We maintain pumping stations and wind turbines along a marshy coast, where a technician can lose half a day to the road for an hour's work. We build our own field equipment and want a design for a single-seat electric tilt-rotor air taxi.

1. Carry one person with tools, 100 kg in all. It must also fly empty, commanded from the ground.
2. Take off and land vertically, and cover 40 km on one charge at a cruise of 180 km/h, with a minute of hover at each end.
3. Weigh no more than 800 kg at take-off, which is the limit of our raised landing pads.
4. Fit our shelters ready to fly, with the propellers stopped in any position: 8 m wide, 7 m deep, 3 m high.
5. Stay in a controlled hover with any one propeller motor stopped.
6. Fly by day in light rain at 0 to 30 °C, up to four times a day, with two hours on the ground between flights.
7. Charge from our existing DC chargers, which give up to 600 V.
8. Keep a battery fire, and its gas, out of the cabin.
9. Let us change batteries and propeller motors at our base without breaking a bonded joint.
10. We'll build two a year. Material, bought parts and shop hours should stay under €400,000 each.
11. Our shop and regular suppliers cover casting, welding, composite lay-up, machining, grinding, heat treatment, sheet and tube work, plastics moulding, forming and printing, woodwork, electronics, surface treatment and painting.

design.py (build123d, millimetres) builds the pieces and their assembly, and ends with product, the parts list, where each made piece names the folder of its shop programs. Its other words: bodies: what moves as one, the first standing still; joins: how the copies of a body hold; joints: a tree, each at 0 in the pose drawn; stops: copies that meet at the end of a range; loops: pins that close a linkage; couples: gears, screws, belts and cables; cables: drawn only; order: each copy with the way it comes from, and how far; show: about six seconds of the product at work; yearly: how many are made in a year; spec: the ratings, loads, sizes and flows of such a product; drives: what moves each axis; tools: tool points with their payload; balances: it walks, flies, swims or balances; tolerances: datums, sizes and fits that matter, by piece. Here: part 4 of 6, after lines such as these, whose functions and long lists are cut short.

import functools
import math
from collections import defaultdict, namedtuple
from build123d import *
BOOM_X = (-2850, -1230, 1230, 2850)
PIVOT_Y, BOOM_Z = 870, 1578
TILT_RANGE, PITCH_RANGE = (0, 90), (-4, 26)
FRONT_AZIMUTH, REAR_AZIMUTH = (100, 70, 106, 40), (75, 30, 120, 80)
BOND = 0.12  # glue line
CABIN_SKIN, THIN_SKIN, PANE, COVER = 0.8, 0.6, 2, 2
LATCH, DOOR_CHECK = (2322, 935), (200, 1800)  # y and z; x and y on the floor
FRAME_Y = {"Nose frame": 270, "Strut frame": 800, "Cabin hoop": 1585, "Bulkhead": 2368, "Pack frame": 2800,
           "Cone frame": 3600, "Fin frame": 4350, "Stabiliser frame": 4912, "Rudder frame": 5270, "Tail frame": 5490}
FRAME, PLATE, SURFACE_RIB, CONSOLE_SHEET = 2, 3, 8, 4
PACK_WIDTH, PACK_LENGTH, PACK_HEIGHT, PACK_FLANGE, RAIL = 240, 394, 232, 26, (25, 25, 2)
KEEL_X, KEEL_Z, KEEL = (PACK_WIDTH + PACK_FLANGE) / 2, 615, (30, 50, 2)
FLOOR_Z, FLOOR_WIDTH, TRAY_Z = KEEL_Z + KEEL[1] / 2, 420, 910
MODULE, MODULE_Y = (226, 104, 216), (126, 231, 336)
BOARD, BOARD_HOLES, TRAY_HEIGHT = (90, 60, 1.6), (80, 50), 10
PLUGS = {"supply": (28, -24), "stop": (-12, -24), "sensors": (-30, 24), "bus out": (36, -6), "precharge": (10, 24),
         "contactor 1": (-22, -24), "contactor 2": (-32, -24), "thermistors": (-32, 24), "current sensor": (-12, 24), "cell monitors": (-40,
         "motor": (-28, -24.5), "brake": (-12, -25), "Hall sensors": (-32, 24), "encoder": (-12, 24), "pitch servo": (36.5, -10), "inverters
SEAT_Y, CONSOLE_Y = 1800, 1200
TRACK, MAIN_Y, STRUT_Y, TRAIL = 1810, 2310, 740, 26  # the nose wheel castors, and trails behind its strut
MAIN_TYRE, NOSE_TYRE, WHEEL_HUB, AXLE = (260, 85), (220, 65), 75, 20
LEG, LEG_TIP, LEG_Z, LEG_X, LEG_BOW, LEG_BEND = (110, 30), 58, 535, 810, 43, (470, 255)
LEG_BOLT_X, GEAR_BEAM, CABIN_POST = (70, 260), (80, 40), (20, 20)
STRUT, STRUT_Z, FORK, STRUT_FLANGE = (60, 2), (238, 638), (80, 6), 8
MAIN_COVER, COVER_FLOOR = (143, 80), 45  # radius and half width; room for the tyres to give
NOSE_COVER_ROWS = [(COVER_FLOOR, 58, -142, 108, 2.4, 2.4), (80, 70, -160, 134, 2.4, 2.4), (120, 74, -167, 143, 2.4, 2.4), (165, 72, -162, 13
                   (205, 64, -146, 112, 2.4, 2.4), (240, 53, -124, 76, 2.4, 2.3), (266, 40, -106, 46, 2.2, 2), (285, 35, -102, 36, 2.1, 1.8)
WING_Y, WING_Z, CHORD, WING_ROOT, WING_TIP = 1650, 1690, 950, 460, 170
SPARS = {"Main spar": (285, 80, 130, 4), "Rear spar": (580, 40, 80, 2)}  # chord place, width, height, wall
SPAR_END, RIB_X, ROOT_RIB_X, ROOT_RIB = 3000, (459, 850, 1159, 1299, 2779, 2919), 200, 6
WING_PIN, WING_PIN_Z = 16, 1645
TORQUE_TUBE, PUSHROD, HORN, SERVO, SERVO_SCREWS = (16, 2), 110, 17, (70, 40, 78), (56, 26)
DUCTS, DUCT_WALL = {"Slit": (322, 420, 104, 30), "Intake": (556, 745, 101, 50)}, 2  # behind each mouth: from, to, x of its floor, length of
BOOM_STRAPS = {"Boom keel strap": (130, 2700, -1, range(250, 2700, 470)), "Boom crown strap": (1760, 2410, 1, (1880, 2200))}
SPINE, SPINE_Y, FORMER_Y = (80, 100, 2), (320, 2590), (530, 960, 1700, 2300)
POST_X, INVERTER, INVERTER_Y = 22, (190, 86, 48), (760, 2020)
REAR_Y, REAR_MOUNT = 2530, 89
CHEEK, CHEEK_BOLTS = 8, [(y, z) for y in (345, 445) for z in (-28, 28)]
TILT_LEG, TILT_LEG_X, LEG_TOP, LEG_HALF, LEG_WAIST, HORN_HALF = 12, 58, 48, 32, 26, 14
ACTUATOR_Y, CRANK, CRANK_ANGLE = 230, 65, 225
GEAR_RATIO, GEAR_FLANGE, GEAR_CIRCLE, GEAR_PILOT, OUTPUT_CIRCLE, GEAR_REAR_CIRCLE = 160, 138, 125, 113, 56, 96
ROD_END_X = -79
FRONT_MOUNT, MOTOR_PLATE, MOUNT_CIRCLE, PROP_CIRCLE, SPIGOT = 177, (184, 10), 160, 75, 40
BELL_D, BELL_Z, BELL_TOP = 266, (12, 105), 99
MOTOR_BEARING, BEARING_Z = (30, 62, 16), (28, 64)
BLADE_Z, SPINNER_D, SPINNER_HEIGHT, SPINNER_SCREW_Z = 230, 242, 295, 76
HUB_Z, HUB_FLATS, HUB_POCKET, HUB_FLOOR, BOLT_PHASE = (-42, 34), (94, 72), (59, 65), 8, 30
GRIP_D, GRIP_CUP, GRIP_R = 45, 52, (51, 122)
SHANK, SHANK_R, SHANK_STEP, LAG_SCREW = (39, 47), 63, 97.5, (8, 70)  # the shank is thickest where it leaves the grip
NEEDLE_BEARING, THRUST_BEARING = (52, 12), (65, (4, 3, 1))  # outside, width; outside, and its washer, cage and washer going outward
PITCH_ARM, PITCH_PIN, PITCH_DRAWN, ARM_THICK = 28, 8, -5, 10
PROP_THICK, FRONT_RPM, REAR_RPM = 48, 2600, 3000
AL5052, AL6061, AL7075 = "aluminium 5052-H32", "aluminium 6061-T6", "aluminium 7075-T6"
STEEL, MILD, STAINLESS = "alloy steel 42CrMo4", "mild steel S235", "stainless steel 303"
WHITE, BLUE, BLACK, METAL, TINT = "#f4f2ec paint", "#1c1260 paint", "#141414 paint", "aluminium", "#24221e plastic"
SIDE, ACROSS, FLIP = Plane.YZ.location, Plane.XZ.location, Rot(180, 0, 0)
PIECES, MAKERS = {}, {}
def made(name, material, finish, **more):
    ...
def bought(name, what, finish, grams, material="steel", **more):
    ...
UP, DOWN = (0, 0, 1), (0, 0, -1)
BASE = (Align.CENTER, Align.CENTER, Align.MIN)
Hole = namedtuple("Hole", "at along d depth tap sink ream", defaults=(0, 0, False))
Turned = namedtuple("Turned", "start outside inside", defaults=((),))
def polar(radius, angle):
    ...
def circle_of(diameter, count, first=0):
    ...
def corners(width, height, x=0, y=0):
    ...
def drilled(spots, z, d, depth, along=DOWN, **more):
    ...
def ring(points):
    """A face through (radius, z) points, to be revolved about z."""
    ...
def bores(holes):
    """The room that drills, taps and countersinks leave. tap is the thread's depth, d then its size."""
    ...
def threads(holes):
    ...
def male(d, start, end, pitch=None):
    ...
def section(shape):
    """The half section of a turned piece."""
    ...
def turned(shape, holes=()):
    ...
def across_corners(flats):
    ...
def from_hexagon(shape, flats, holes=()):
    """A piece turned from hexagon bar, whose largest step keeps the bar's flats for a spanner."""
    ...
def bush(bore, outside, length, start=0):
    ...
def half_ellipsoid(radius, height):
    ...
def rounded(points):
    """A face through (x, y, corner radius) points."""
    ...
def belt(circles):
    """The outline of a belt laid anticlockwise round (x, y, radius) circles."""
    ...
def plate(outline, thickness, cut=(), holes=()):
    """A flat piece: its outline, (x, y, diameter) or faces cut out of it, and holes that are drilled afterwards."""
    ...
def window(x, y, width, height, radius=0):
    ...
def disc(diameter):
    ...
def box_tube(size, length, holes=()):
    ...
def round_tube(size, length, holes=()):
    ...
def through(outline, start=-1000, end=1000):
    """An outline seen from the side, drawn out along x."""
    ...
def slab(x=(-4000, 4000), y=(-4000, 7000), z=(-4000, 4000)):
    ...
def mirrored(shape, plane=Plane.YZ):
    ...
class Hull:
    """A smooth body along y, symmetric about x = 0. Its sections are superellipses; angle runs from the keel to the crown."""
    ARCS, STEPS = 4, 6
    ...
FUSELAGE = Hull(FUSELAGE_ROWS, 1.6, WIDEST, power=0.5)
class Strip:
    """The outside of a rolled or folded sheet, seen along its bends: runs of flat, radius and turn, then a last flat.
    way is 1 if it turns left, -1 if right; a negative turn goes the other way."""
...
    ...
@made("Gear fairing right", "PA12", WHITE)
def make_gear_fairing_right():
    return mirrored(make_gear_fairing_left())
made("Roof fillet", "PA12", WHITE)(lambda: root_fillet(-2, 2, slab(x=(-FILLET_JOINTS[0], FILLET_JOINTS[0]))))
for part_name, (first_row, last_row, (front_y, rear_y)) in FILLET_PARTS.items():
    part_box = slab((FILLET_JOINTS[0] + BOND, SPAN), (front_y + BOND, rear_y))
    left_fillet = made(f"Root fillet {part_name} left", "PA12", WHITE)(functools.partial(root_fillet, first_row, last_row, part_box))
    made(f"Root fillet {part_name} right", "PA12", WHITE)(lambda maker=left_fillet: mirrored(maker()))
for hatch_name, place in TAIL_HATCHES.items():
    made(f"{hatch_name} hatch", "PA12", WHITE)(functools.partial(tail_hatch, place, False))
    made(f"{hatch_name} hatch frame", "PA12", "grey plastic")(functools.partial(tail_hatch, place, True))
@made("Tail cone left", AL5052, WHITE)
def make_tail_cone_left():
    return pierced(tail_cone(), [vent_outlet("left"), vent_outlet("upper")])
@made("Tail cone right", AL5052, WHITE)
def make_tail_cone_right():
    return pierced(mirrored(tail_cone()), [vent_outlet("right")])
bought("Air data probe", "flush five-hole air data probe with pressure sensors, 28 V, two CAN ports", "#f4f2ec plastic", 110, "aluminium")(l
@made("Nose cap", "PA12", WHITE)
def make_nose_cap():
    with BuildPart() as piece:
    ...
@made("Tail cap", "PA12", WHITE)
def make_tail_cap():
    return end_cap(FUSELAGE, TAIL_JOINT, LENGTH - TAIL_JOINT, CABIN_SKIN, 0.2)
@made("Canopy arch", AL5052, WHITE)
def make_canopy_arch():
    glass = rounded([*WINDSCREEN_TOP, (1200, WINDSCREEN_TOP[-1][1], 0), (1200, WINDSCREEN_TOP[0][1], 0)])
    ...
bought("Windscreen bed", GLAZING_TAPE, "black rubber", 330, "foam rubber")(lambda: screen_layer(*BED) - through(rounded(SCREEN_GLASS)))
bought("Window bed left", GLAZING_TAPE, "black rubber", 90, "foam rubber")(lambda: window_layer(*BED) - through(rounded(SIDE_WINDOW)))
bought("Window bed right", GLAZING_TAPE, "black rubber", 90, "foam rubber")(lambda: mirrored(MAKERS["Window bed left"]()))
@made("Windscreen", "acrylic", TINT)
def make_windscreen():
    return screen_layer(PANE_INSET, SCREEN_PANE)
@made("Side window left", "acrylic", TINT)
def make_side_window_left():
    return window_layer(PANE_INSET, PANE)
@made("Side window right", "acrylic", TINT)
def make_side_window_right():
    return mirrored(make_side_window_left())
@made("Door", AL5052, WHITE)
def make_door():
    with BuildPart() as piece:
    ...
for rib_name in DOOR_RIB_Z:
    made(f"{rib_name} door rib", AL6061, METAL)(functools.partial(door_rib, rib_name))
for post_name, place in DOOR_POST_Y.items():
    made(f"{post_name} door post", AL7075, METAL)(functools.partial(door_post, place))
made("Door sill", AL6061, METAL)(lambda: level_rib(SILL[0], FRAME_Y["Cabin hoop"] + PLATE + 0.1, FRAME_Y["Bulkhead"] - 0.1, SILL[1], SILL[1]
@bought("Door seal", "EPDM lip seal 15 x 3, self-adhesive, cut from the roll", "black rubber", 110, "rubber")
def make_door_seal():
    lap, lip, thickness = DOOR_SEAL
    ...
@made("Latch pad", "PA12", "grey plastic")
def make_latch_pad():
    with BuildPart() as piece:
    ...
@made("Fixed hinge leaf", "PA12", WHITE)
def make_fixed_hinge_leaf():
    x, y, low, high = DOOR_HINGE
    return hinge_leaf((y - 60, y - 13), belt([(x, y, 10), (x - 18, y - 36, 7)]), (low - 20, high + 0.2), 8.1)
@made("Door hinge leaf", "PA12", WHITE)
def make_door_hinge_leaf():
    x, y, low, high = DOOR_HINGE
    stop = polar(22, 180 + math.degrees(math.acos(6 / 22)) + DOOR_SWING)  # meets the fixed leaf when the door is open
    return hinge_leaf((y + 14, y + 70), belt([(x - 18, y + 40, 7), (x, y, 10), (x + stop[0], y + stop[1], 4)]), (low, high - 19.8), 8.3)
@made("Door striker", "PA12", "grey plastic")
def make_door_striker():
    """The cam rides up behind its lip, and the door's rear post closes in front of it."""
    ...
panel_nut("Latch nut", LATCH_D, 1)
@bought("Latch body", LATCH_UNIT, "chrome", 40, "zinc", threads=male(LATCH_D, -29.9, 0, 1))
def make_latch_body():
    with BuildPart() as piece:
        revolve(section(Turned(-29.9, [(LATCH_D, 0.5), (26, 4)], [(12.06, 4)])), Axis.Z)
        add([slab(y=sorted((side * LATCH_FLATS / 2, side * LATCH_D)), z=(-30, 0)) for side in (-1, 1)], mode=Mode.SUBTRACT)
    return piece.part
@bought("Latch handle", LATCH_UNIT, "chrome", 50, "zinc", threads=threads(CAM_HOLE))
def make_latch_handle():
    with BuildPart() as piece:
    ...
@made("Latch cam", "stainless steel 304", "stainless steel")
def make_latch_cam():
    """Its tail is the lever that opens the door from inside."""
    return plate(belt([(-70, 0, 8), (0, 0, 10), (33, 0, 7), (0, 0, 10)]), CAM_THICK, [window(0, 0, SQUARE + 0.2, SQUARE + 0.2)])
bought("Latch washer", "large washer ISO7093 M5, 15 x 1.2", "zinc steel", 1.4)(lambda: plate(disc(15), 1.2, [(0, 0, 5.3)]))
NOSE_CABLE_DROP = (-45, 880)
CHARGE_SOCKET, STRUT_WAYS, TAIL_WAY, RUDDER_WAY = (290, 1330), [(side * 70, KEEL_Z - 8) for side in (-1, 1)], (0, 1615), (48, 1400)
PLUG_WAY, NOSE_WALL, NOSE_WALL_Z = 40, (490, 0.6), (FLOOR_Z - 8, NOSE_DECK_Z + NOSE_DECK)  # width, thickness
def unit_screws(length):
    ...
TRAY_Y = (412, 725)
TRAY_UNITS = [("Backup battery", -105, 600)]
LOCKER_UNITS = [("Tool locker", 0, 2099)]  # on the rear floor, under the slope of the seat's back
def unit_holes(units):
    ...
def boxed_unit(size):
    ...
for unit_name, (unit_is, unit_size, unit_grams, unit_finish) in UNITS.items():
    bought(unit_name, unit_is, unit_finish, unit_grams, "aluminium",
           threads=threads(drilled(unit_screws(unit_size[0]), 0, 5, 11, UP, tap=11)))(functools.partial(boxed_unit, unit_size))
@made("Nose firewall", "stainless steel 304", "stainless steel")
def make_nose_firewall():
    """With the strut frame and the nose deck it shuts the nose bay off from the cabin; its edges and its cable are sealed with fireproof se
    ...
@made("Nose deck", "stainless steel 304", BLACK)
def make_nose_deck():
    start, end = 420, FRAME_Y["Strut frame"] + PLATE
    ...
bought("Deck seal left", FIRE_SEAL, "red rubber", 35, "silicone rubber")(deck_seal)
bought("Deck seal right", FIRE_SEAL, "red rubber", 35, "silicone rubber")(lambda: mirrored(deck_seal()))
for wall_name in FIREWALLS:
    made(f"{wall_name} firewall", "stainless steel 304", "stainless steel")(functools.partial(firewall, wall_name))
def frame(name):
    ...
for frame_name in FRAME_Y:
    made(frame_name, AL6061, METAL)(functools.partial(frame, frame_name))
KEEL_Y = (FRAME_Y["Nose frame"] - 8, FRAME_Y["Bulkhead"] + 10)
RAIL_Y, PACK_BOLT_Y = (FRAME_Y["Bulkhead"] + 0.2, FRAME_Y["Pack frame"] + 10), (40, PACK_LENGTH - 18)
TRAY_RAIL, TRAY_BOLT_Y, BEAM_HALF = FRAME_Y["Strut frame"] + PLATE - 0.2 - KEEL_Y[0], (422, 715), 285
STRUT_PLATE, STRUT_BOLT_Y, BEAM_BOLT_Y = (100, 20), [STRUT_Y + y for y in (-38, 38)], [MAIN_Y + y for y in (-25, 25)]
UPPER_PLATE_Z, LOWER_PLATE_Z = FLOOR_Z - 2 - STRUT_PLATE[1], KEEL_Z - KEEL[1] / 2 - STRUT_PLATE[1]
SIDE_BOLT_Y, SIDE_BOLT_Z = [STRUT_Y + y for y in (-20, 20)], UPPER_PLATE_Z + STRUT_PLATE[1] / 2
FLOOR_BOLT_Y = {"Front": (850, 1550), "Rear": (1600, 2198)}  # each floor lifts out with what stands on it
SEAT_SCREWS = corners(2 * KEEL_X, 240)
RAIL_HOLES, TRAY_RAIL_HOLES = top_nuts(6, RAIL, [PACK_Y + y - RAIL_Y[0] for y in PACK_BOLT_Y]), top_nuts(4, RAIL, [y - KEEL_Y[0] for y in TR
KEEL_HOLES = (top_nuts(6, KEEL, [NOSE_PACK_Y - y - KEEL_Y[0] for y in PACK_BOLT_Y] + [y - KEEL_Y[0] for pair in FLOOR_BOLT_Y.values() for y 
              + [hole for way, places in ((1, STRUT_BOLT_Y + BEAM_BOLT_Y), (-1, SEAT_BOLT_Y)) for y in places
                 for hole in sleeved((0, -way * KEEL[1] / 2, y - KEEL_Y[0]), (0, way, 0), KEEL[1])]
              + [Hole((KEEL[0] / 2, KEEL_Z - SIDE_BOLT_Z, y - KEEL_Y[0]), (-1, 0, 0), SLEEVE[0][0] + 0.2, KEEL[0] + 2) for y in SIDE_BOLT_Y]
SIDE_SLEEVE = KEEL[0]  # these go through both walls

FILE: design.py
# The posts take the wing's weight from the roof beams straight down to the gear beam.
BEAM_Z, CABIN_POST_X = LEG_Z + (LEG[1] + GEAR_BEAM[1]) / 2, ROOF_X + ROOT_RIB + CABIN_POST[0] / 2
CABIN_POST_Y, CABIN_POST_Z = MAIN_Y - (GEAR_BEAM[0] + CABIN_POST[1]) / 2, (BEAM_Z - GEAR_BEAM[1] / 2, ROOF[1])
FOOT_BOLT_Z, HEAD_BOLT_Z = (BEAM_Z - 9, BEAM_Z + 9), range(ROOF[0] + 15, ROOF[1] - 10, 25)
CABIN_POST_HOLES = ([Hole((0, CABIN_POST[1] / 2, z - CABIN_POST_Z[0]), (0, -1, 0), 6.2, CABIN_POST[1] + 2) for z in FOOT_BOLT_Z]
                    + [Hole((CABIN_POST[0] / 2, 0, z - CABIN_POST_Z[0]), (-1, 0, 0), 5.2, CABIN_POST[0] + 2) for z in HEAD_BOLT_Z])
BEAM_HOLES = ([Hole((0, GEAR_BEAM[1] / 2, BEAM_HALF + side * x), (0, -1, 0), 13, GEAR_BEAM[1] + 2) for side in (-1, 1) for x in LEG_BOLT_X]
              + [Hole((y - MAIN_Y, GEAR_BEAM[1] / 2, BEAM_HALF + side * KEEL_X), (0, -1, 0), 8, 21, 16) for side in (-1, 1) for y in BEAM_BOLT_Y]
              + [Hole((-GEAR_BEAM[0] / 2, z - BEAM_Z, BEAM_HALF + side * CABIN_POST_X), (1, 0, 0), 6, 17, 13) for side in (-1, 1) for z in FOOT_BOLT_Z])
ROOF_Y = (FRAME_Y["Cabin hoop"] - 4, FRAME_Y["Bulkhead"] + 5)
ROOF_HOLES = drilled([(WING_Y + place, WING_PIN_Z) for place, *_ in SPARS.values()], ROOT_RIB, WING_PIN, ROOT_RIB + 2, ream=True, sink=17)
ROOF_HOLES += drilled([(CABIN_POST_Y, z) for z in HEAD_BOLT_Z] + ROOF_WEB_SCREWS, ROOT_RIB, 5, ROOT_RIB + 3, tap=ROOT_RIB + 3)
made("Short keel sleeve", AL6061, METAL)(lambda: round_tube(SLEEVE[0], SIDE_SLEEVE))
made("Cabin post", AL6061, METAL)(lambda: plate(window(0, 0, *CABIN_POST), CABIN_POST_Z[1] - CABIN_POST_Z[0], holes=CABIN_POST_HOLES))
made("Keel", AL6061, METAL)(lambda: box_tube(KEEL, KEEL_Y[1] - KEEL_Y[0], KEEL_HOLES))
made("Tray rail", AL6061, METAL)(lambda: box_tube(RAIL, TRAY_RAIL, TRAY_RAIL_HOLES))
made("Pack rail", AL6061, METAL)(lambda: box_tube(RAIL, RAIL_Y[1] - RAIL_Y[0], RAIL_HOLES))
made("Gear beam", AL7075, METAL, threads=threads(BEAM_HOLES))(lambda: plate(window(0, 0, *GEAR_BEAM), 2 * BEAM_HALF, holes=BEAM_HOLES))


@made("Roof beam", AL7075, METAL, threads=threads(ROOF_HOLES))
def make_roof_beam():
    return plate(window(sum(ROOF_Y) / 2, sum(ROOF) / 2, ROOF_Y[1] - ROOF_Y[0], ROOF[1] - ROOF[0]), ROOT_RIB, holes=ROOF_HOLES)


STICK_Y, CONSOLE_SCREWS = 1470, [(-45, -35), (45, -35)]
FLOOR_WAYS = [(0, CONSOLE_Y - 90, 30), (0, STICK_Y - 60, 12), (*NOSE_CABLE_DROP, 30)]


def floor(start, end, bolts, holes, thickness=PLATE, d=6.6):
    return plate(window(0, (start + end) / 2, FLOOR_WIDTH, end - start, 10), thickness, holes + [(side * KEEL_X, y, d) for side in (-1, 1) for y in bolts])


made("Avionics tray", AL6061, METAL)(lambda: floor(*TRAY_Y, TRAY_BOLT_Y, unit_holes(TRAY_UNITS), FRAME, 4.5))
made("Front floor", AL6061, "grey paint")(lambda: floor(FRAME_Y["Strut frame"] + 10, FRAME_Y["Cabin hoop"] - 2, FLOOR_BOLT_Y["Front"],
     [(x, CONSOLE_Y + y, 6.6) for x, y in CONSOLE_SCREWS] + [(x, STICK_Y, 5.5) for x, _ in unit_screws(90)] + FLOOR_WAYS))
made("Rear floor", AL6061, "grey paint")(lambda: floor(FRAME_Y["Cabin hoop"] + 5, MAIN_Y - 100, FLOOR_BOLT_Y["Rear"],
     [(x, SEAT_Y + y, 9) for x, y in SEAT_SCREWS] + unit_holes(LOCKER_UNITS) + [(*DOOR_CHECK, 5)]))
SEAT_HOLES = drilled(SEAT_SCREWS, 0, 8, 18, UP, tap=18)


@bought("Seat", "aircraft bucket seat with four-point harness", "dark grey paint", 6000, "aluminium", threads=threads(SEAT_HOLES))
def make_seat():
    pan = [(-190, 60, 15), (140, 25, 40), (400, 800, 20), (340, 820, 25), (100, 110, 70), (-190, 130, 30)]
    bolster = [(-180, 70, 10), (140, 35, 30), (330, 600, 20), (240, 600, 30), (70, 190, 80), (-180, 170, 30)]
    with BuildPart() as piece:
        add(through(rounded(pan), -190, 190))
        for x in (-225, 185):
            add(through(rounded(bolster), x, x + 40))
        with Locations((-KEEL_X, 0, 0), (KEEL_X, 0, 0)):  # the feet stand over the keels
            Box(66, 280, 75, align=BASE)
        add(bores(SEAT_HOLES), mode=Mode.SUBTRACT)
    return piece.part


STICK_HOLES = drilled(unit_screws(90), 0, 5, 11, UP, tap=11)


@bought("Stick", "three-axis control stick with thumb lever, 28 V, CAN", "black plastic", 1100, "aluminium", threads=threads(STICK_HOLES))
def make_stick():
    with BuildPart() as piece:
        add(boxed_unit((90, 90, 80)))
        revolve(ring([(0, 80), (34, 80), (10, 130), (10, 270), (19, 280), (21, 370), (14, 392), (0, 392)]), Axis.Z)
    return piece.part


CONSOLE, CONSOLE_WIDTH = Strip((-65, 0), 0, 1, [(55, 10, 90), (285, 10, 20)], 190), 300
PEDESTAL = 130  # the console's width under its panel, between the pilot's shins
PANEL = Plane(CONSOLE.edges()[-1] @ 0.5 + Vector(0, 0, CONSOLE_WIDTH / 2), x_dir=DOWN, z_dir=(*polar(1, 20), 0))
DISPLAY_X, STOP_X = -40, 105


@made("Console", AL5052, BLACK)
def make_console():
    holes = [Hole((y, -1, CONSOLE_WIDTH / 2 + x), (0, 1, 0), 6.6, 6) for x, y in CONSOLE_SCREWS]
    spots = [*unit_holes([("Display", DISPLAY_X, 0)]), (STOP_X, 0, 22.2), (DISPLAY_X, 0, 20)]
    holes += [Hole(tuple(PANEL.from_local_coords((x, y, 1))), tuple(-PANEL.z_dir), d, 7) for x, y, d in spots]
    leg_room = [Solid.extrude(window(side * (PEDESTAL / 2 + 100), -380, 200, 600, 20).moved(PANEL.offset(-400).location), PANEL.z_dir * 800) for side in (-1, 1)]
    return rolled(CONSOLE, CONSOLE_SHEET, CONSOLE_WIDTH, bores(holes) + leg_room)


bought("Stop button", "emergency stop button 22, latching, five changeover contacts, 28 V", "red plastic", 90, "plastic", threads=male(22, -14, 0, 1))(
    lambda: turned(Turned(-45, [(20, -14), (22, 0), (30, 14), (40, 26)])))
panel_nut("Stop button nut", 22, 1)
STOP_GUARD = Turned(0, [(60, 34)], [(22.3, 2), (55, 34)])
bought("Stop guard", "protective shroud for a 22 mm emergency stop button", "yellow plastic", 25, "plastic")(lambda: turned(STOP_GUARD))

# ---------------------------------------------------------------- battery packs and boards
PACK_FLOOR, PACK_SPAN = 2, PACK_WIDTH + 2 * PACK_FLANGE
END_WALL = PACK_HEIGHT - 7
PACK_BASE = Strip((0, END_WALL + 4), -90, 1, [(END_WALL, 4, 90), (PACK_LENGTH - 8, 4, 90)], END_WALL)
LID_BEND = 12
LID_SIDE = PACK_HEIGHT - PACK_FLOOR - 3 - LID_BEND
PACK_LID = Strip((-PACK_SPAN / 2, PACK_FLOOR + 1), 0, -1,
                 [(PACK_FLANGE - 2, 2, -90), (LID_SIDE, LID_BEND, 90), (PACK_WIDTH - 2 * LID_BEND, LID_BEND, 90), (LID_SIDE, 2, -90)], PACK_FLANGE - 2)
PACK_UNITS = [("Contactor", -78, 50), ("Contactor", 78, 50), ("Pack fuse", 0, 50), ("Precharge relay", 0, 213)]
# Two bolts by the hatch hold a pack; at the far end, which no tool reaches, its slotted flanges slide under two studs
PACK_BOLTS, PACK_STUDS = ([(side * KEEL_X, y) for side in (-1, 1)] for y in PACK_BOLT_Y)
STUD = Turned(0, [(10, PACK_FLOOR + 1.1), (20, 6)], [(6.6, 6)])
STUD_SLOT = STUD.outside[0][0] + 0.4
made("Pack stud", STAINLESS, "stainless steel")(lambda: turned(STUD))
MODULE_SCREWS = [(-90, 0), (90, 0)]


@made("Pack base", AL5052, METAL)
def make_pack_base():
    middle = PACK_SPAN / 2
    under_lid = window(0, middle, 2 * END_WALL + 8, PACK_WIDTH - 4, LID_BEND - 2)
    ends = [slab((x, x + 6)) - through(under_lid) for x in (-1, PACK_LENGTH - 5)]
    holes = [Hole((y, -1, middle + x), (0, 1, 0), 6.6, 4) for x, y in PACK_BOLTS + [(x, y) for y in MODULE_Y for x, _ in MODULE_SCREWS]]
    holes += [Hole((-1, z, middle + x), (1, 0, 0), d, 4) for x, z, d in [*unit_holes(PACK_UNITS), (*SOCKET, 30.2)]]
    holes += [Hole((PACK_LENGTH + 1, SOCKET[1], middle), (-1, 0, 0), 40.2, 4)]
    slots = [Solid.extrude(belt([(y, middle + x, STUD_SLOT / 2), (y + 40, middle + x, STUD_SLOT / 2)]).moved(Pos(0, -1, 0) * ACROSS), (0, 6, 0)) for x, y in PACK_STUDS]
    return rolled(PACK_BASE, PACK_FLOOR, PACK_SPAN, ends + slots + bores(holes))


@made("Pack lid", AL5052, "#303236 paint")
def make_pack_lid():
    slots = [Solid.extrude(belt([(x, PACK_LENGTH - y, STUD_SLOT / 2), (x, -40, STUD_SLOT / 2)]).moved(ACROSS), (0, 6, 0)) for x, y in PACK_STUDS]
    return rolled(PACK_LID, 1, PACK_LENGTH, slots + bores([Hole((x, 0, PACK_LENGTH - y), (0, 1, 0), 6.6, 5) for x, y in PACK_BOLTS]))


MODULE_HOLES = drilled(MODULE_SCREWS, 0, 6, 11, UP, tap=11)


@bought("Battery module", "lithium-ion module 46s3p of 21700 cells, 166 V 15 Ah, with cell fuses, monitor and protection board, fireproof pads and thermistors",
        "#2f6fb0 plastic", 11800, "aluminium", threads=threads(MODULE_HOLES))
def make_battery_module():
    length, width, height = MODULE
    with BuildPart() as piece:
        with Locations((0, 0, 0), (0, 0, height - 14)):
            Box(length, width, 14, align=BASE)
        with GridLocations(22, 22, 10, 4):
            Cylinder(10.5, height, align=BASE)
        add(bores(MODULE_HOLES), mode=Mode.SUBTRACT)
    return piece.part


bought("Pack socket", "shielded socket 600 V 120 A, two poles with interlock and signal pins, keyed", "orange plastic", 150, "plastic",
       threads=male(30, -16, 0, 1.5))(lambda: turned(Turned(-16, [(30, 0), (40, 4), (32, 26)], [(0, 6), (24, 26)])))
panel_nut("Socket nut", 30, 1.5)
PLUG = Turned(14, [(24, 26), (GROMMETS[PLUG_WAY], 76)])
bought("Pack plug", "shielded plug 600 V 120 A for 2 x 25 mm2, with interlock and signal pins, latching", "orange plastic", 120, "plastic")(lambda: turned(PLUG))
bought("Vent seal", "silicone sponge ring 50 x 66 x 6", "red rubber", 6, "silicone rubber")(lambda: plate(disc(66), VENT_GAP, [(0, 0, 50)]))
bought("Pack vent", "burst vent 40 with membrane", "black plastic", 30, "plastic")(lambda: turned(Turned(-4, [(40, 0), (48, 3)])))
BOARD_SCREWS = corners(*BOARD_HOLES)


@made("Board tray", "PA12", "black plastic")
def make_board_tray():
    with BuildPart() as piece:
        extrude(window(0, 0, BOARD[0] + 6, BOARD[1] + 6, 4), TRAY_HEIGHT - 2)
        with BuildSketch(Plane.XY.offset(1.5)):
            RectangleRounded(BOARD[0] + 2, BOARD[1] + 2, 2)
        extrude(amount=TRAY_HEIGHT, mode=Mode.SUBTRACT)
        with Locations(*BOARD_SCREWS):
            Cylinder(3.2, TRAY_HEIGHT, align=BASE)
        add(bores(drilled(BOARD_SCREWS, TRAY_HEIGHT, 2.2, 11)), mode=Mode.SUBTRACT)
    return piece.part


LID_TOP = TRAY_HEIGHT + 23
DRIVER_CABLES = {"supply": 8, "inverters": 5, "motor": 5, "Hall sensors": 3, "brake": 4, "pitch servo": 5, "encoder": 3}


def plug_spot(name):
    x, y = PLUGS[name]
    return x + 1.5, -y


@made("Driver lid", "PA12", "black plastic")
def make_driver_lid():
    """Keeps the intake's rain off the tilt driver; it is sealed to the tray, and round each cable, with silicone."""
    with BuildPart() as piece:
        with BuildSketch(Plane.XY.offset(TRAY_HEIGHT - 2)):
            RectangleRounded(BOARD[0] + 6, BOARD[1] + 6, 4)
        extrude(amount=LID_TOP - TRAY_HEIGHT + 2)
        extrude(window(0, 0, BOARD[0] + 2, BOARD[1] + 2, 2), LID_TOP - 2, mode=Mode.SUBTRACT)
        add(bores([Hole((*plug_spot(name), LID_TOP), DOWN, d + 1, 3) for name, d in DRIVER_CABLES.items()]), mode=Mode.SUBTRACT)
    return piece.part


def board():
    return plate(window(0, 0, *BOARD[:2], 2), BOARD[2], [(x, y, 3.2) for x, y in BOARD_SCREWS])


for board_name in ("Flight computer", "Tilt driver", "Pack monitor"):
    made(board_name, "FR4", "green plastic")(board)

# ---------------------------------------------------------------- landing gear
AXLE_Z, NOSE_AXLE_Z, LEG_ROOT, LEG_FOOT = MAIN_TYRE[0] / 2, NOSE_TYRE[0] / 2, 30, 98
LEG_TURNS, LEG_BETWEEN = (LEG_BOW, 90 - LEG_BOW), 112
LEG_RUN, LEG_RISE = polar(1, LEG_BOW)
LEG_FLATS = (LEG_X - LEG_ROOT - LEG_BEND[0] * LEG_RISE - LEG_BETWEEN * LEG_RUN - LEG_BEND[1] * (1 - LEG_RISE), LEG_BETWEEN,
             LEG_Z - LEG_FOOT - LEG_BEND[0] * (1 - LEG_RUN) - LEG_BETWEEN * LEG_RISE - LEG_BEND[1] * LEG_RUN)
LEG_LINE = Strip((LEG_ROOT, LEG_Z + LEG[1] / 2), 0, -1, [(flat, r + LEG[1] / 2, turn) for flat, r, turn in zip(LEG_FLATS, LEG_BEND, LEG_TURNS)], LEG_FLATS[2])
LEG_HOLES = ([Hole((x, LEG_Z + LEG[1] / 2, LEG[0] / 2), (0, -1, 0), 12, LEG[1] + 5, LEG[1] + 5) for x in LEG_BOLT_X]
             + [Hole((LEG_X + LEG[1] / 2, AXLE_Z, LEG[0] / 2), (-1, 0, 0), AXLE, LEG[1] + 2, ream=True, sink=21)])
LEG_TAPER = Vector(LEG_BOLT_X[1] + 60, LEG_Z), Vector(LEG_X, AXLE_Z)  # the leaf narrows evenly from the one to the other


def leg_width(point):
    start, end = LEG_TAPER
    return LEG[0] - (LEG[0] - LEG_TIP) * max((point - start).dot(end - start) / (end - start).length ** 2, 0)


@made("Main leg", AL7075, WHITE, threads=threads(LEG_HOLES))
def make_main_leg():
    start, end = LEG_TAPER
    along = (end - start).normalized()
    with BuildPart() as piece:
        add(rolled(LEG_LINE, LEG[1], LEG[0], bores(LEG_HOLES)))
        for side in (-1, 1):
            edge, slope = start + Vector(0, 0, (1 + side) * LEG[0] / 2), (LEG[0] - LEG_TIP) / 2 / (end - start).length
            split(bisect_by=Plane(edge, z_dir=Vector(0, 0, -side) - along * slope))
    return piece.part


HUB_IN = TRACK / 2 - WHEEL_HUB / 2 - LEG_X + LEG[1] / 2
HUB_OUT, AXLE_FLATS = HUB_IN + WHEEL_HUB, 27
MAIN_AXLE = Turned(-24, [(16, 0.4), (AXLE - 0.03, LEG[1]), (across_corners(AXLE_FLATS), HUB_IN), (AXLE - 0.03, HUB_OUT - 0.4), (16, HUB_OUT + 24)])
MAIN_AXLE_THREADS = male(16, -24, -2.8) + male(16, HUB_OUT + 2.8, HUB_OUT + 24)
FORK_HALF = WHEEL_HUB / 2 + FORK[1]
NOSE_AXLE = Turned(-FORK_HALF - 24, [(16, 0.4 - FORK_HALF), (AXLE - 0.03, FORK_HALF), (across_corners(AXLE_FLATS), FORK_HALF + 8), (16, FORK_HALF + 24)])
MAIN_AXLE_END = drilled([(0, 0)], HUB_OUT + 24, 6, 17, tap=13)
NOSE_AXLE_ENDS = [Hole((0, 0, side * (FORK_HALF + 24)), (0, 0, -side), 6, 17, 13) for side in (-1, 1)]
NOSE_AXLE_THREAD = male(16, NOSE_AXLE.start, -FORK_HALF - 2.8)
FORK_SIDE = STRUT_Z[0] - 12 - (NOSE_AXLE_Z - 24)
FORK_LINE = Strip((-FORK_HALF, NOSE_AXLE_Z - 24), 90, -1, [(FORK_SIDE, 12, 90), (2 * FORK_HALF - 24, 12, 90)], FORK_SIDE)
# The strut turns in a bush in each plate. A collar pinned under the lower bush carries the weight, and the friction there
# damps shimmy
STRUT_BUSH = Turned(-4, [(80, 0), (68, STRUT_PLATE[1])], [(STRUT[0] + 0.4, STRUT_PLATE[1])])
STRUT_COLLAR = Turned(0, [(80, 20)], [(STRUT[0] + 0.3, 20)])
COLLAR_Z = (LOWER_PLATE_Z + STRUT_BUSH.start - STRUT_COLLAR.outside[0][1] - 0.05, LOWER_PLATE_Z + STRUT_PLATE[1] + 0.8)
COLLAR_HOLE = [Hole((0, -STRUT_COLLAR.outside[0][0] / 2, STRUT_COLLAR.outside[0][1] / 2), (0, 1, 0), 10, STRUT_COLLAR.outside[0][0] + 2, ream=True)]
STRUT_HOLES = [Hole((0, -STRUT[0] / 2, z + COLLAR_HOLE[0].at[2] - STRUT_Z[0]), (0, 1, 0), 10, STRUT[0] + 2, ream=True) for z in COLLAR_Z]
made("Strut bush", "phosphor bronze", "bronze")(lambda: turned(STRUT_BUSH))
made("Strut collar", AL7075, METAL)(lambda: turned(STRUT_COLLAR, COLLAR_HOLE))
KEEL_INSIDE = KEEL_X - KEEL[0] / 2
UPPER_PLATE_HOLES = [Hole((side * KEEL_INSIDE, y - STRUT_Y, STRUT_PLATE[1] / 2), (-side, 0, 0), 8, 23, 18) for side in (-1, 1) for y in SIDE_BOLT_Y]
LOWER_PLATE_HOLES = drilled([(side * KEEL_X, y - STRUT_Y) for side in (-1, 1) for y in STRUT_BOLT_Y], STRUT_PLATE[1], 8, 24, tap=24)
made("Main axle", STEEL, "blackened steel", threads=MAIN_AXLE_THREADS + threads(MAIN_AXLE_END))(lambda: from_hexagon(MAIN_AXLE, AXLE_FLATS, MAIN_AXLE_END))
made("Nose axle", STEEL, "blackened steel", threads=NOSE_AXLE_THREAD + threads(NOSE_AXLE_ENDS))(lambda: from_hexagon(NOSE_AXLE, AXLE_FLATS, NOSE_AXLE_ENDS))
made("Nose strut", MILD, WHITE)(lambda: round_tube(STRUT, STRUT_Z[1] - STRUT_Z[0], STRUT_HOLES))

FORK_END = FORK[0] - STRUT[0] / 2 - 2  # how far the fork reaches behind the strut's axis
FORK_HOLES = [Hole((-FORK_HALF, NOSE_AXLE_Z, FORK_END - TRAIL), (1, 0, 0), AXLE + 0.2, 2 * FORK_HALF + 2)]


@made("Nose fork", MILD, WHITE)
def make_nose_fork():
    return rolled(FORK_LINE, FORK[1], FORK[0], bores(FORK_HOLES))


def strut_plate(half, holes):
    """One lies between the keels and one under them"""
    ways = [(x, 0, 36) for x, _ in STRUT_WAYS]
    return plate(window(0, 0, 2 * half, STRUT_PLATE[0], 5), STRUT_PLATE[1], [(0, 0, STRUT_BUSH.outside[1][0] + 0.2), *ways], holes)


made("Lower strut plate", AL6061, METAL, threads=threads(LOWER_PLATE_HOLES))(lambda: strut_plate(KEEL_X + KEEL[0] / 2, LOWER_PLATE_HOLES))
made("Upper strut plate", AL6061, METAL, threads=threads(UPPER_PLATE_HOLES))(lambda: strut_plate(KEEL_INSIDE, UPPER_PLATE_HOLES))


def tyre(size):
    (diameter, width), seat, bead = size, 50, 25
    tread = 0.42 * min(width, diameter / 2 - seat)
    half = [(seat, bead, 0), (seat + 12, width / 2, 0), (diameter / 2, width / 2, tread)]
    with BuildPart() as piece:
        revolve(Plane.XZ * rounded([(r, -z, radius) for r, z, radius in half] + half[::-1]), Axis.Z)
    return piece.part


def rim():
    half = [(15.05, 36), (26, 36), (26, 4), (46, 4), (46, 24), (50, 24)]
    with BuildPart() as piece:
        revolve(ring(half + [(r, -z) for r, z in half[::-1]]), Axis.Z)
    return piece.part


WHEEL_BRAKE, BRAKE_DRUM = ", with spring-applied drum brake 60 N m, released by 28 V, 0.8 A", (86, 22, 60)  # diameter, from, to
for wheel_name, wheel_size, wheel_is, wheel_grams in (("Main", MAIN_TYRE, "3.00-4, 260 x 85", 1100), ("Nose", NOSE_TYRE, "2.50-4, 220 x 65", 750)):
    wheel_is = f"aircraft wheel with six-ply tyre {wheel_is}, bore 20, 350 kg" + WHEEL_BRAKE * (wheel_name == "Main")
    bought(f"{wheel_name} tyre", wheel_is, "black rubber", wheel_grams, "rubber")(functools.partial(tyre, wheel_size))
    bought(f"{wheel_name} rim", wheel_is, METAL, 420, "aluminium")(rim)
    bought(f"{wheel_name} wheel bearings", wheel_is, "steel", 240)(lambda: bush(AXLE, 30, WHEEL_HUB, -WHEEL_HUB / 2))

@bought("Main wheel brake", PIECES["Main rim"]["bought"], "blackened steel", 720)
def make_main_wheel_brake():
    """It lies in the rim's inner side and is keyed on the axle's hexagon"""
    diameter, start, end = BRAKE_DRUM
    with BuildPart() as piece:
        revolve(section(Turned(-end, [(diameter, -start)], [(AXLE, -WHEEL_HUB / 2 - 0.1), (52.4, -start)])), Axis.Z)
        with BuildSketch(Plane.XY.offset(-end)):
            RegularPolygon(AXLE_FLATS / 2 + 0.15, 6, major_radius=False)
        extrude(amount=end - start, mode=Mode.SUBTRACT)
    return piece.part


COVER_PEGS, COVER_LEAD = [polar(MAIN_COVER[0] - 6, angle) for angle in (20, 160)], (37, 8, 6)  # the brake's lead: x, y, hole; the other hole drains


def main_cover(outer):
    """Half of an egg round the wheel, with z along the axle and y up; open underneath for the tyre."""
    radius, half = MAIN_COVER
    with BuildPart() as piece:
        add(half_ellipsoid(radius, half))
        add(half_ellipsoid(radius - COVER, half - COVER), mode=Mode.SUBTRACT)
        add(slab(y=(-2 * radius, COVER_FLOOR - AXLE_Z)), mode=Mode.SUBTRACT)
        with Locations(*COVER_PEGS):
            Cylinder(5.2, 8, align=BASE)
        if outer:
            with Locations(*COVER_PEGS):
                Cylinder(2.5, 12)
            with Locations((0, 0, WHEEL_HUB / 2 + 24)):
                Cylinder(14, half - WHEEL_HUB / 2 - 26, align=BASE)
            add(bores(drilled([(0, 0)], half - 0.5, 6.6, 22, sink=13.44)), mode=Mode.SUBTRACT)
            add(slab(z=(half - 0.5, 2 * half)), mode=Mode.SUBTRACT)
        else:
            with BuildSketch():  # one peg finds a hole and the other a slot
                for (x, y), length in zip(COVER_PEGS, (5.7, 7.4)):
                    with Locations((x, y)):
                        SlotOverall(length, 5.6)
            extrude(amount=6.5, mode=Mode.SUBTRACT)
            with Locations((0, 0, half - 6)):  # the pad that is bonded to the leg
                Cylinder(LEG_TIP / 2 - 2, 6, align=BASE)
            for x, y, d in ((0, 0, 32.3), COVER_LEAD, (-COVER_LEAD[0], *COVER_LEAD[1:])):
                with Locations((x, y)):
                    Cylinder(d / 2, 3 * half, mode=Mode.SUBTRACT)
    return piece.part


made("Main cover inner", "PA12", WHITE)(lambda: main_cover(False))
made("Main cover outer", "PA12", WHITE)(lambda: main_cover(True))
NOSE_COVER = Hull(NOSE_COVER_ROWS, 16)
NOSE_COVER_X = math.floor(NOSE_COVER.across(NOSE_AXLE_Z, -TRAIL)) - 1  # the spot face for its screw


@made("Nose cover left", "PA12", WHITE)
def make_nose_cover_left():
    """Half of a drop that tapers up into the strut's fairing, with y up and z ahead; it is screwed to the axle's end and bonded to the fork."""
    axle, end = Plane((0, NOSE_AXLE_Z, -TRAIL), z_dir=(1, 0, 0)), FORK_HALF + 24
    with BuildPart() as piece:
        add(NOSE_COVER.skin(COVER_FLOOR, NOSE_COVER_ROWS[-1][0], COVER, past=8))
        extrude(axle.offset(end) * disc(24), NOSE_COVER_X - end - 0.6)
        extrude(axle.offset(NOSE_COVER_X) * disc(14), 10, mode=Mode.SUBTRACT)
        add(bores([Hole((NOSE_COVER_X, NOSE_AXLE_Z, -TRAIL), (-1, 0, 0), 6.6, 10, sink=13.44)]), mode=Mode.SUBTRACT)
        pad = slab((FORK_HALF + BOND / 2, 2 * FORK_HALF), (NOSE_AXLE_Z + 70, NOSE_AXLE_Z + 100), (-FORK_END + 10, 20))
        add(pad & NOSE_COVER.half(NOSE_AXLE_Z + 40, NOSE_AXLE_Z + 130, COVER / 2))
    return piece.part


@made("Nose cover right", "PA12", WHITE)
def make_nose_cover_right():
    return mirrored(make_nose_cover_left())


@made("Strut fairing left", "PA12", WHITE)
def make_strut_fairing_left():
    """Half of a streamlined sleeve, bonded under the belly by its flange; the strut turns inside it."""
    (neck, half, rear, front, *fullness), belly = NOSE_COVER_ROWS[-1], (STRUT_Y - 150, STRUT_Y + 200)

    def sleeve(more, wall):
        hull = Hull([(z, half + more, rear - more, front + more, *fullness) for z in (neck, LEG_Z)], 60)
        return hull.skin(neck + 2, LEG_Z, wall).moved(Pos(0, STRUT_Y, 0) * ACROSS)

    with BuildPart() as piece:
        add(sleeve(STRUT_FLANGE, STRUT_FLANGE + 1))
        add(FUSELAGE.solid(*belly, -BOND - COVER), mode=Mode.INTERSECT)
        add(sleeve(0, COVER + 0.5))
        add(FUSELAGE.solid(*belly, -BOND), mode=Mode.SUBTRACT)
    return piece.part


@made("Strut fairing right", "PA12", WHITE)
def make_strut_fairing_right():
    return mirrored(make_strut_fairing_left())


# ---------------------------------------------------------------- putting it together
# Every screw in a tapped hole is set with medium threadlocker
PLACES, BODIES = defaultdict(list), defaultdict(list, airframe=[])
JOINS, JOINTS, LOOPS, COUPLES, DRIVES, END_STOPS, CABLES = ([] for _ in range(7))
HERE, LEFT, RIGHT, AHEAD, BEHIND = Location(), (1, 0, 0), (-1, 0, 0), (0, -1, 0), (0, 1, 0)
AFT, RADIAL = Rot(-90, 0, 0), Rot(0, 90, 0)
SIDES = {1: "left", -1: "right"}


def aim(at, way, x_dir=None):
    return Plane(origin=at, x_dir=x_dir, z_dir=way).location


def lift(z):
    return Pos(0, 0, z)


def level(spots, z):
    return [(x, y, z) for x, y, *_ in spots]


def tidy(vector):
    return [round(value, 5) + 0 for value in vector]


class Bench:
    """Places copies in a frame of its own, and notes their bodies, their joins and the order they go in."""

    def __init__(self, frame=HERE, body="airframe", steps=None):
        self.frame, self.body, self.steps = frame, body, [] if steps is None else steps

    def within(self, frame=HERE, body=None):
        return Bench(self.frame * frame, body or self.body, self.steps)

    def aside(self, frame=HERE, body=None):
        return Bench(self.frame * frame, body or self.body)

    def point(self, at=(0, 0, 0)):
        return tidy((self.frame * Pos(*at)).position)

    def way(self, way):
        return tidy((self.frame * Pos(*way)).position - self.frame.position)

    def copy(self, name, at, body=None):
        PLACES[name].append(self.frame * at)
        BODIES[body or self.body].append(copy := f"{name}-{len(PLACES[name])}")
        return copy

    def step(self, copies, way, travel):
        self.steps.append({"put": list(copies), **({"from": self.way(way), "travel": travel} if self.steps else {})})

    def reached_by(self, *moves):
        """The last step's way goes on by these moves until it is outside."""
        last = self.steps[-1]
        last["path"] = [tidy(Vector(last.pop("from")) * last.pop("travel")), *map(self.way, moves)]

    def put(self, name, at=HERE, way=UP, travel=30, body=None, **joins):
        """One copy, or one at each place of a list. joins: glue, press or weld, and the copies that it is joined to."""
        copies = [self.copy(name, place, body) for place in (at if isinstance(at, list) else [at])]
        self.step(copies, way, travel)
        for kind, others in joins.items():
            JOINS.extend([copy, other, kind] for copy in copies for other in (others if isinstance(others, list) else [others]))
        return copies if isinstance(at, list) else copies[0]

    def unit(self, parts, at=HERE, way=UP, travel=30):
        """The parts of a bought unit, each with the body that carries it."""
        copies = [self.copy(name, at, body) for name, body in parts.items()]
        self.step(copies, way, travel)
        return copies

    def bearing(self, name, at, way, travel, housing, outer=None, inner=None, seat="press"):
        rings = self.unit({f"{name} outer ring": outer, f"{name} inner ring": inner}, at, way, travel)
        JOINS.append([rings[0], housing, seat])
        return rings[1]

    def fasten(self, name, spots, way, body=None, sunk=0):
        """Screws, nuts or washers that bear at the spots and come from one side."""
        length = max(float(name.split("x")[-1]), 25) if "screw" in name.lower() and name[-1].isdigit() else 25
        return self.put(name, [aim(spot, way) for spot in spots], way, length + sunk + 3, body)

    def rivet_nuts(self, d, spots, way, sheet):
        self.put(rivet_nut(d), [aim(spot, way) for spot in spots], way, RIVET_NUTS[d][2] + 3, crimp=sheet)

    def grommets(self, hole, panel, spots, way):
        self.put(grommet(hole, panel), [aim(spot, way) for spot in spots], way, panel + 6)

    def take(self, name, group, way, travel):
        self.steps.append({"group": name, "steps": group.steps})
        self.steps.append({"put": [f"@{name}"], **({"from": self.way(way), "travel": travel} if len(self.steps) > 1 else {})})

    def joint(self, name, moves, on=None, at=(0, 0, 0), axis=UP, kind="hinge", **more):
        JOINTS.append({"name": name, "type": kind, "on": on or self.body, "moves": moves, "at": self.point(at), "axis": self.way(axis), **more})

    def via(self, at, way, body=None):
        return [body or self.body, self.point(at), self.way(Vector(way).normalized())]

    def loop(self, first, second, at=(0, 0, 0), axis=UP, **more):
        LOOPS.append({"between": [first, second], "at": self.point(at), "axis": self.way(axis), **more})


def join(kind, *pairs):
    JOINS.extend([first, second, kind] for first, second in pairs)

def drive(joint, by, rated, peak, speed, **more):
    DRIVES.append({"joint": joint, "by": by, "rated": rated, "peak": peak, "speed": speed, **more})


def fit_board(bench, name, at, on):
    tray = bench.within(at)
    base = tray.put("Board tray", glue=on)
    tray.put(name, lift(TRAY_HEIGHT))
    tray.fasten(tapping_screw(2.9, 9.5), level(BOARD_SCREWS, TRAY_HEIGHT + BOARD[2]), UP, sunk=20)
    if name == "Tilt driver":
        tray.put("Driver lid", glue=base)


def fit_units(bench, units, wall):
    for name, x, y in units:
        bench.put(name, Pos(x, y, 0), travel=20)
    bench.fasten(cap_screw(5, 12), level(unit_holes(units), -wall), DOWN)


def fit_motor(bench, seat, name, azimuth, hand, rpm):
    """A motor on its plate; bench stands at the mounting face. Returns a bench that turns with the bell."""
    bench.put(dowel(*PILOT), [Pos(x, y, 1 - MOTOR_PLATE[1]) for x, y in PILOTS], press=seat)
    still = bench.aside()
    rotor = still.within(Rot(0, 0, azimuth), name)
    carrier = still.put("Stator carrier")
    upper = still.bearing("Motor bearing", lift(BEARING_Z[1]), UP, 50, carrier, inner=name)
    shaft = rotor.put("Motor shaft", travel=85, press=upper)  # an anvil reaches the inner ring through the empty lower seat
    join("press", (still.bearing("Motor bearing", lift(BEARING_Z[0]), DOWN, 50, carrier, inner=name), shaft))
    rotor.put("Shaft nut", lift(BEARING_Z[0] - 9), DOWN, 35)
    resolver = still.unit({"Resolver stator": None, "Resolver rotor": name}, way=DOWN, travel=25)
    stator, _, magnets = still.unit({"Motor stator": None, "Motor winding": None, "Motor magnet ring": name}, Rot(0, 0, azimuth), travel=95)
    bell = rotor.put("Motor bell", travel=105)
    for at, way in RING_SCREWS:
        rotor.fasten(sunk_screw(4, 8), [at], way)
    join("glue", (resolver[0], carrier), (resolver[1], shaft), (stator, carrier), (magnets, bell))
    bench.take(f"{name} motor", still, UP, 30)
    bench.fasten(cap_screw(8, 25), level(circle_of(MOUNT_CIRCLE, 6), -MOTOR_PLATE[1]), DOWN)
    bench.joint(name, name, at=(0, 0, BEARING_Z[1]), axis=(0, 0, hand))
    drive(name, [stator, magnets], 93, 127, 6 * rpm)
    return bench.within(Rot(0, 0, azimuth), name)


def fit_blade(hub, housing, name, hand):
    """One blade, along the x of hub."""
    arm = hub.within(RADIAL, name)
    thrust = dict(zip(THRUST_PARTS, (name, hub.body, hub.body)))
    join("glue", (arm.unit(thrust, lift(GRIP_R[0]), RIGHT, 70)[-1], housing))
    root = arm.aside()
    grip = root.put("Blade grip")
    root.put(f"Blade {HANDS[hand]}", RADIAL.inverse(), travel=70, glue=grip)
    root.fasten(wood_screw(*LAG_SCREW), [(0, 0, GRIP_R[0] + 0.2)], DOWN)
    arm.take(name, root, UP, 75)
    arm.put("Pitch arm", lift(GRIP_R[0] - ARM_THICK) if hand > 0 else lift(GRIP_R[0]) * FLIP, RIGHT, 70)
    arm.fasten(cap_screw(6, 20), level(ARM_SCREWS, GRIP_R[0] - ARM_THICK), DOWN)
    return arm


def fit_hub(nacelle, rotor, tag, hand):
    """Hub, blades, pitch servo and spinner; both benches stand at the motor's mounting face."""
    rod, crosshead, pitch = f"pitch rod {tag}", f"crosshead {tag}", f"pitch {tag}"
    servo = nacelle.unit({"Pitch servo case": None, "Pitch servo ram": rod}, way=DOWN, travel=20)
    nacelle.fasten(cap_screw(4, 12), level(circle_of(SERVO_CIRCLE, 4, 45), SERVO_NOSE - 5), DOWN)
    rotor.put("Hub spacer")
    rotor = rotor.within(Rot(0, 0, -BOLT_PHASE))
    rotor.put("Spinner bulkhead", lift(BELL_Z[1]), travel=95)
    hub = rotor.within(lift(BLADE_Z))
    body = hub.aside()
    housing = body.put("Hub")
    for k in range(3):
        for radius in (HUB_POCKET[0], HUB_FLATS[0] - NEEDLE_BEARING[1]):
            body.within(Rot(0, 0, 120 * k) * RADIAL).put("Grip bearing", lift(radius), travel=50, press=housing)
    hub.take(f"hub {tag}", body, UP, 40)
    hub.fasten(cap_screw(8, 110), level(circle_of(PROP_CIRCLE, 6, BOLT_PHASE), HUB_Z[0] + HUB_FLOOR), UP)
    blades = [fit_blade(hub.within(Rot(0, 0, 120 * k)), housing, f"blade {k + 1} {tag}", hand) for k in range(3)]
    slider = nacelle.aside()
    head = slider.put("Crosshead", lift(BLADE_Z + PITCH_DRAWN), body=crosshead)
    slider.bearing("Pitch bearing", lift(ROD_SEAT), DOWN, 70, head, crosshead, rod, "glue")
    slider.put("Pitch rod", way=DOWN, travel=85, body=rod)
    slider.fasten(lock_nut(8), [(0, 0, ROD_SEAT + 8)], UP, rod)
    nacelle.take(rod, slider, UP, 290)
    nacelle.joint(rod, rod, at=(0, 0, SERVO_NOSE - 20), kind="slide")
    hub.joint(crosshead, crosshead, at=(0, 0, PITCH_DRAWN), kind="slide")
    hub.loop(rod, crosshead, (0, 0, PITCH_DRAWN))
    for k, arm in enumerate(blades):
        pin = (ARM_PIN[0], hand * ARM_PIN[1], GRIP_R[0] - ARM_THICK)
        arm.put("Pitch pin", Pos(*pin), DOWN, ARM_THICK)
        arm.reached_by((0, hand * 9.5, 0), (-70, 0, 0))
        arm.joint(arm.body if k else pitch, arm.body, rotor.body, (0, 0, HUB_POCKET[0] + 10), (0, 0, hand), **({} if k else {"range": list(PITCH_RANGE)}))
        arm.loop(crosshead, arm.body, (*pin[:2], pin[2] + ARM_STUD.start + 5), type="slot", along=arm.way(BEHIND))
    drive(pitch, servo, 20, 30, 30)
    spinner = rotor.within(lift(BELL_Z[1]))
    spinner.put("Spinner", travel=170)
    for angle in SPINNER_SCREWS:
        spinner.fasten(tapping_screw(4.2, 16), [(*polar(SPINNER_SEAT, angle), SPINNER_SCREW_Z)], (*polar(1, angle), 0))


def fit_actuator(side, tag):
    """The tilt actuator and its crank; side looks along the tilt axis, from the pivot."""
    rotor, crank = f"tilt rotor {tag}", f"crank {tag}"
    drum = side.aside(Pos(ACTUATOR_Y, 0, 0))
    housing = drum.put("Actuator housing")
    inner = drum.bearing("Actuator bearing", lift(HOUSING.inside[2][1]), DOWN, 55, housing, inner=rotor, seat="glue")
    shaft = drum.put("Actuator shaft", way=DOWN, travel=70, body=rotor, press=inner)
    motor = drum.unit({"Tilt motor stator": None, "Tilt motor rotor": rotor}, way=DOWN, travel=60)
    _, flexspline, wave = drum.unit({"Gearhead case": None, "Gearhead flexspline": crank, "Gearhead wave generator": rotor}, way=DOWN)
    drum.fasten(cap_screw(5, 16), level(circle_of(GEAR_REAR_CIRCLE, 4, 45), HOUSING.outside[0][1]), UP)
    brake = drum.within(lift(HOUSING.outside[1][1]))
    _, brake_disc = brake.unit({"Tilt brake body": None, "Tilt brake disc": rotor})
    brake.fasten(cap_screw(4, 40), level(BRAKE_SCREWS, 32), UP)
    join("glue", (motor[0], housing), (motor[1], shaft), (wave, shaft), (brake_disc, shaft))
    side.take(f"actuator {tag}", drum, UP, 30)
    side.fasten(cap_screw(5, 20), level(GEAR_BOLTS, 10 - SPINE[0] / 2), UP)
    output = side.within(Pos(ACTUATOR_Y, 0, -TILT_LEG_X - TILT_LEG), crank)
    output.put("Tilt crank", way=DOWN)
    output.fasten(sunk_screw(8, 25), level(circle_of(OUTPUT_CIRCLE, 4), 0), DOWN)
    drum.joint(crank, crank, at=(0, 0, -50))
    drum.joint(rotor, rotor, at=(0, 0, 43))
    COUPLES.append({"follows": rotor, "drive": crank, "ratio": -GEAR_RATIO, "between": [wave, flexspline], "unit": True})
    drive(f"tilt {tag}", motor, 150, 300, 15, brake=True)


def fit_coupler(side, tag):
    coupler, carriers = f"coupler {tag}", (f"nacelle {tag}", f"crank {tag}")
    link = side.aside(Pos(*CRANK_PIN, ROD_END_X), coupler)
    link.put("Coupler rod", Pos(ACTUATOR_Y / 2 + 90, 0, 0) * RADIAL)
    for end, carrier in zip((HERE, Pos(ACTUATOR_Y, 0, 0) * Rot(0, 0, 180)), carriers):
        link.within(end).put("Jam nut M10", Pos(ROD_END_H, 0, 0) * SIDE, RIGHT)
        link.within(end).unit({"Rod end body": None, "Rod end ball": carrier}, aim((0, 0, 0), RIGHT, AHEAD), RIGHT)
    pins = [(CRANK_PIN[0] + y, CRANK_PIN[1]) for y in (0, ACTUATOR_Y)]
    for pin, carrier in zip(pins, carriers):
        side.fasten("Washer M10", [(*pin, -TILT_LEG_X - TILT_LEG)], DOWN, carrier)
    side.take(coupler, link, DOWN, 30)
    for pin, carrier in zip(pins, carriers):
        side.fasten(cap_screw(10, 30), [(*pin, ROD_END_X - 7)], DOWN, carrier)
    link.joint(coupler, coupler, carriers[1], (ACTUATOR_Y, 0, 0))
    link.loop(coupler, carriers[0])


def fit_yoke(side, tag):
    """Fork, pivot and the nacelle's two legs."""
    nacelle, face = f"nacelle {tag}", CHEEK_X
    side.put("Drive cheek", lift(-face), DOWN)
    fit_actuator(side, tag)
    side.put("Pivot pin")
    stop = side.aside(lift(SPINE[0] / 2))
    stop.put("Stop cheek")
    stop.put("Stop post", [Pos(x, y, CHEEK) for x, y in STOPS])
    stop.fasten(cap_screw(10, 45), level(STOPS, CHEEK + POST_HEIGHT), UP)
    stop.fasten(lock_nut(10), level(STOPS, 0), DOWN)
    side.take(f"stop cheek {tag}", stop, UP, 55)
    side.fasten(cap_screw(8, 110), level(CHEEK_BOLTS, -face), DOWN)
    side.fasten(lock_nut(8), level(CHEEK_BOLTS, face), UP)
    side.put("Pivot collar", lift(-BALL_X[0]), DOWN)
    side.put("Tilt encoder ring", lift(face))
    legs = []
    for name, sign in (("Horn leg", -1), ("Stop leg", 1)):
        leg, out = side.aside(body=nacelle), (0, 0, sign)
        legs.append(leg.put(name, lift(sign * (TILT_LEG_X + TILT_LEG / 2) - TILT_LEG / 2)))
        leg.bearing("Pivot bearing", aim((0, 0, sign * TILT_LEG_X), out), (0, 0, -sign), 20, legs[-1], inner=side.body)
        if sign > 0:
            leg.put("Tilt encoder reader", lift(TILT_LEG_X - 5), DOWN)
            leg.fasten(cap_screw(3, 12), level(READER_SCREWS, TILT_LEG_X - 5), DOWN)
        side.take(f"{name.lower()} {tag}", leg, out, 30)
        side.fasten("Pivot washer", [(0, 0, sign * BALL_X[1])], out)
        side.fasten(cap_screw(8, 16), [(0, 0, sign * (BALL_X[1] + 2))], out)
    side.joint(f"tilt {tag}", nacelle, range=list(TILT_RANGE))
    return legs


def fit_rear_drive(boom, tag, azimuth, hand):
    mount = boom.aside(Pos(0, REAR_Y, 0))
    motor = mount.within(lift(REAR_MOUNT))
    seat = motor.put("Rear motor plate", lift(-MOTOR_PLATE[1]))
    mount.put("Rear motor leg", [Pos(x, 0, 0) * SIDE for x in (-REAR_LEG_X - TILT_LEG, REAR_LEG_X)], DOWN)
    motor.fasten(sunk_screw(6, 25), level([hole.at for hole in mount_holes(REAR_LEG_X)], 0), UP)
    rotor = fit_motor(motor, seat, f"rear propeller {tag}", azimuth, hand, REAR_RPM)
    rotor.put(f"Lift propeller {HANDS[hand]}", lift(BELL_Z[1] + PROP_THICK / 2))
    rotor.put("Crush plate", lift(BELL_Z[1] + PROP_THICK))
    rotor.fasten(cap_screw(8, 70), level(circle_of(PROP_CIRCLE, 6), BELL_Z[1] + PROP_THICK + 4), UP)
    boom.take(f"rear drive {tag}", mount, UP, 90)
    for name, way in ((cap_screw(8, 120), RIGHT), (lock_nut(8), LEFT)):
        boom.fasten(name, [(way[0] * (REAR_LEG_X + TILT_LEG), REAR_Y + y, z) for y, z in REAR_LEG_BOLTS], way)


BOOM_TAGS, DRIVER_Y = ("right outer", "right inner", "left inner", "left outer"), 640
POSTS = [(side * POST_X, y) for side in (-1, 1) for y in POST_Y]


def fit_boom_shell(hung, tag, sign):
    half, side = hung.aside(), SIDES[sign]
    shell = half.put(f"Boom shell {side}")
    for name in [f"Inlet ramp {side}", *(f"{kind} duct {side}" for kind in DUCTS), *(BOOM_STRAPS if sign < 0 else ())]:
        half.put(name, way=(-sign, 0, 0), travel=140, glue=shell)
    hung.take(f"boom shell {side} {tag}", half, (sign, 0, 0), 160)
    return shell


def fit_boom(plane, number):
    tag, hand = BOOM_TAGS[number], (-1) ** number
    boom = plane.aside(Pos(BOOM_X[number], PIVOT_Y, BOOM_Z))
    spine = boom.put("Boom spine", Pos(0, SPINE_Y[0], 0) * AFT)
    formers = [boom.put(f"Boom former {k}", Pos(0, y + FRAME, 0) * ACROSS, AHEAD, y - SPINE_Y[0] + 20, glue=spine)
               for k, y in reversed(list(enumerate(FORMER_Y, 1)))]
    for k, former in enumerate(formers[::-1], 1):
        boom.put(f"Shell block {k}", [turn * lift(-BLOCK[2] / 2) for turn in (HERE, Rot(0, 180, 0))], BEHIND, glue=former)
    for y in sorted({y for y, _ in SPINE_BOLTS}, key=lambda y: abs(y - sum(SPINE_Y) / 2)):
        sleeves = [Pos(-SLEEVE[1] / 2, y, z) * SIDE for at, z in SPINE_BOLTS if at == y]
        boom.put("Crush sleeve", sleeves, AHEAD if y < POST_Y[0] else BEHIND, 150, glue=spine)
    boom.put("Saddle post", [Pos(x, y, 0) for x, y in POSTS], travel=110)
    side = boom.within(SIDE)
    for y in INVERTER_Y:
        spots = [(y + u, v) for u, v in INVERTER_SCREWS]
        side.rivet_nuts(4, level(spots, SPINE[0] / 2), UP, spine)
        side.put("Inverter", Pos(y, 0, SPINE[0] / 2))
        side.fasten(cap_screw(4, 16), level(spots, SPINE[0] / 2 + 4), UP)
    fit_board(side, "Tilt driver", Pos(DRIVER_Y, 0, -SPINE[0] / 2) * FLIP, spine)
    legs = fit_yoke(side, tag)
    nacelle = boom.within(body=f"nacelle {tag}")
    motor = nacelle.within(lift(FRONT_MOUNT))
    seat = motor.put("Front motor plate", lift(-MOTOR_PLATE[1]))
    motor.fasten(sunk_screw(6, 25), level([hole.at for hole in mount_holes(TILT_LEG_X)], 0), UP)
    fit_hub(motor, fit_motor(motor, seat, f"front propeller {tag}", FRONT_AZIMUTH[number] + BOLT_PHASE, hand, FRONT_RPM), tag, hand)
    fit_coupler(side, tag)
    nacelle.put("Chin visor", way=AHEAD, travel=120, glue=legs)
    fit_rear_drive(boom, tag, REAR_AZIMUTH[number], -hand)
    plane.take(f"boom {tag}", boom, DOWN, 60)

    hung = plane.within(boom.frame)
    hung.fasten(cap_screw(10, 180), level(POSTS, -SPINE[1] / 2), DOWN)
    shells = [fit_boom_shell(hung, tag, sign) for sign in SIDES]
    for at, way in (screw for name in BOOM_STRAPS for screw in seam_screws(name)):
        hung.fasten(tapping_screw(2.9, 6.5), [at], way)
    hung.put("Boom nose", way=AHEAD, travel=160)
    for turn in (HERE, Rot(0, 180, 0)):
        for y, *_ in SHELL_HOLES:
            at, way = shell_screw(y)
            hung.within(turn).fasten(tapping_screw(4.2, 13) if y == NOSE_SCREW_Y else button_screw(4, 10), [at], way)
    hung.put("Boom end", way=BEHIND, glue=shells[0])
    hung.put("Boom strip", travel=50, glue=shells[0])
    cowl = hung.within(body=nacelle.body)
    for sign, name in SIDES.items():
        cowl.put(f"Cowl {name}", way=(sign, 0, 0), travel=140)
    for angle in COWL_ANGLES:
        cowl.fasten(cap_screw(4, 12), [(*polar(COWL_SEAT, angle), COWL_SCREW_Z)], (*polar(1, angle), 0), sunk=30)


def fit_linkage(kit, name, tube, limit, hinge=0):
    """Servo, horns and pushrod at the face of a rib, once the torque tube is through it."""
    output, rod = f"{name} servo", f"{name} pushrod"
    servo = kit.unit({"Servo case": None, "Servo shaft": output}, Pos(PUSHROD, 0, 0), DOWN, 25)
    kit.fasten(cap_screw(4, 12), level(corners(*SERVO_SCREWS, PUSHROD + 5), 0), UP)
    for x, body in ((0, name), (PUSHROD, output)):
        horn = kit.put("Horn", Pos(x, 0, HORN_Z), travel=tube - HORN_Z + 5 if body == name else 15, body=body)
        kit.put(dowel(CROSS_PIN, 24), aim((x - 12, 0, CROSS_PIN_Z), LEFT), RIGHT, 26, body, press=horn)
        kit.fasten("Shim ring", [(x, HORN, HORN_Z + HORN_THICK)], UP, body)
    kit.put("Pushrod", Pos(0, HORN, HORN_Z + HORN_THICK + 1.75), travel=15, body=rod)
    for x, body in ((0, name), (PUSHROD, output)):
        kit.fasten("Shoulder screw", [(x, HORN, HORN_Z + HORN_THICK)], UP, body)
    kit.joint(name, name, at=(0, 0, hinge), range=[-limit, limit])
    kit.joint(output, output, at=(PUSHROD, 0, -10))
    kit.joint(rod, rod, name, (0, HORN, HORN_Z + HORN_THICK + 3))
    kit.loop(rod, output, (PUSHROD, HORN, HORN_Z + HORN_THICK + 3))
    drive(name, servo, 20, 40, 60)
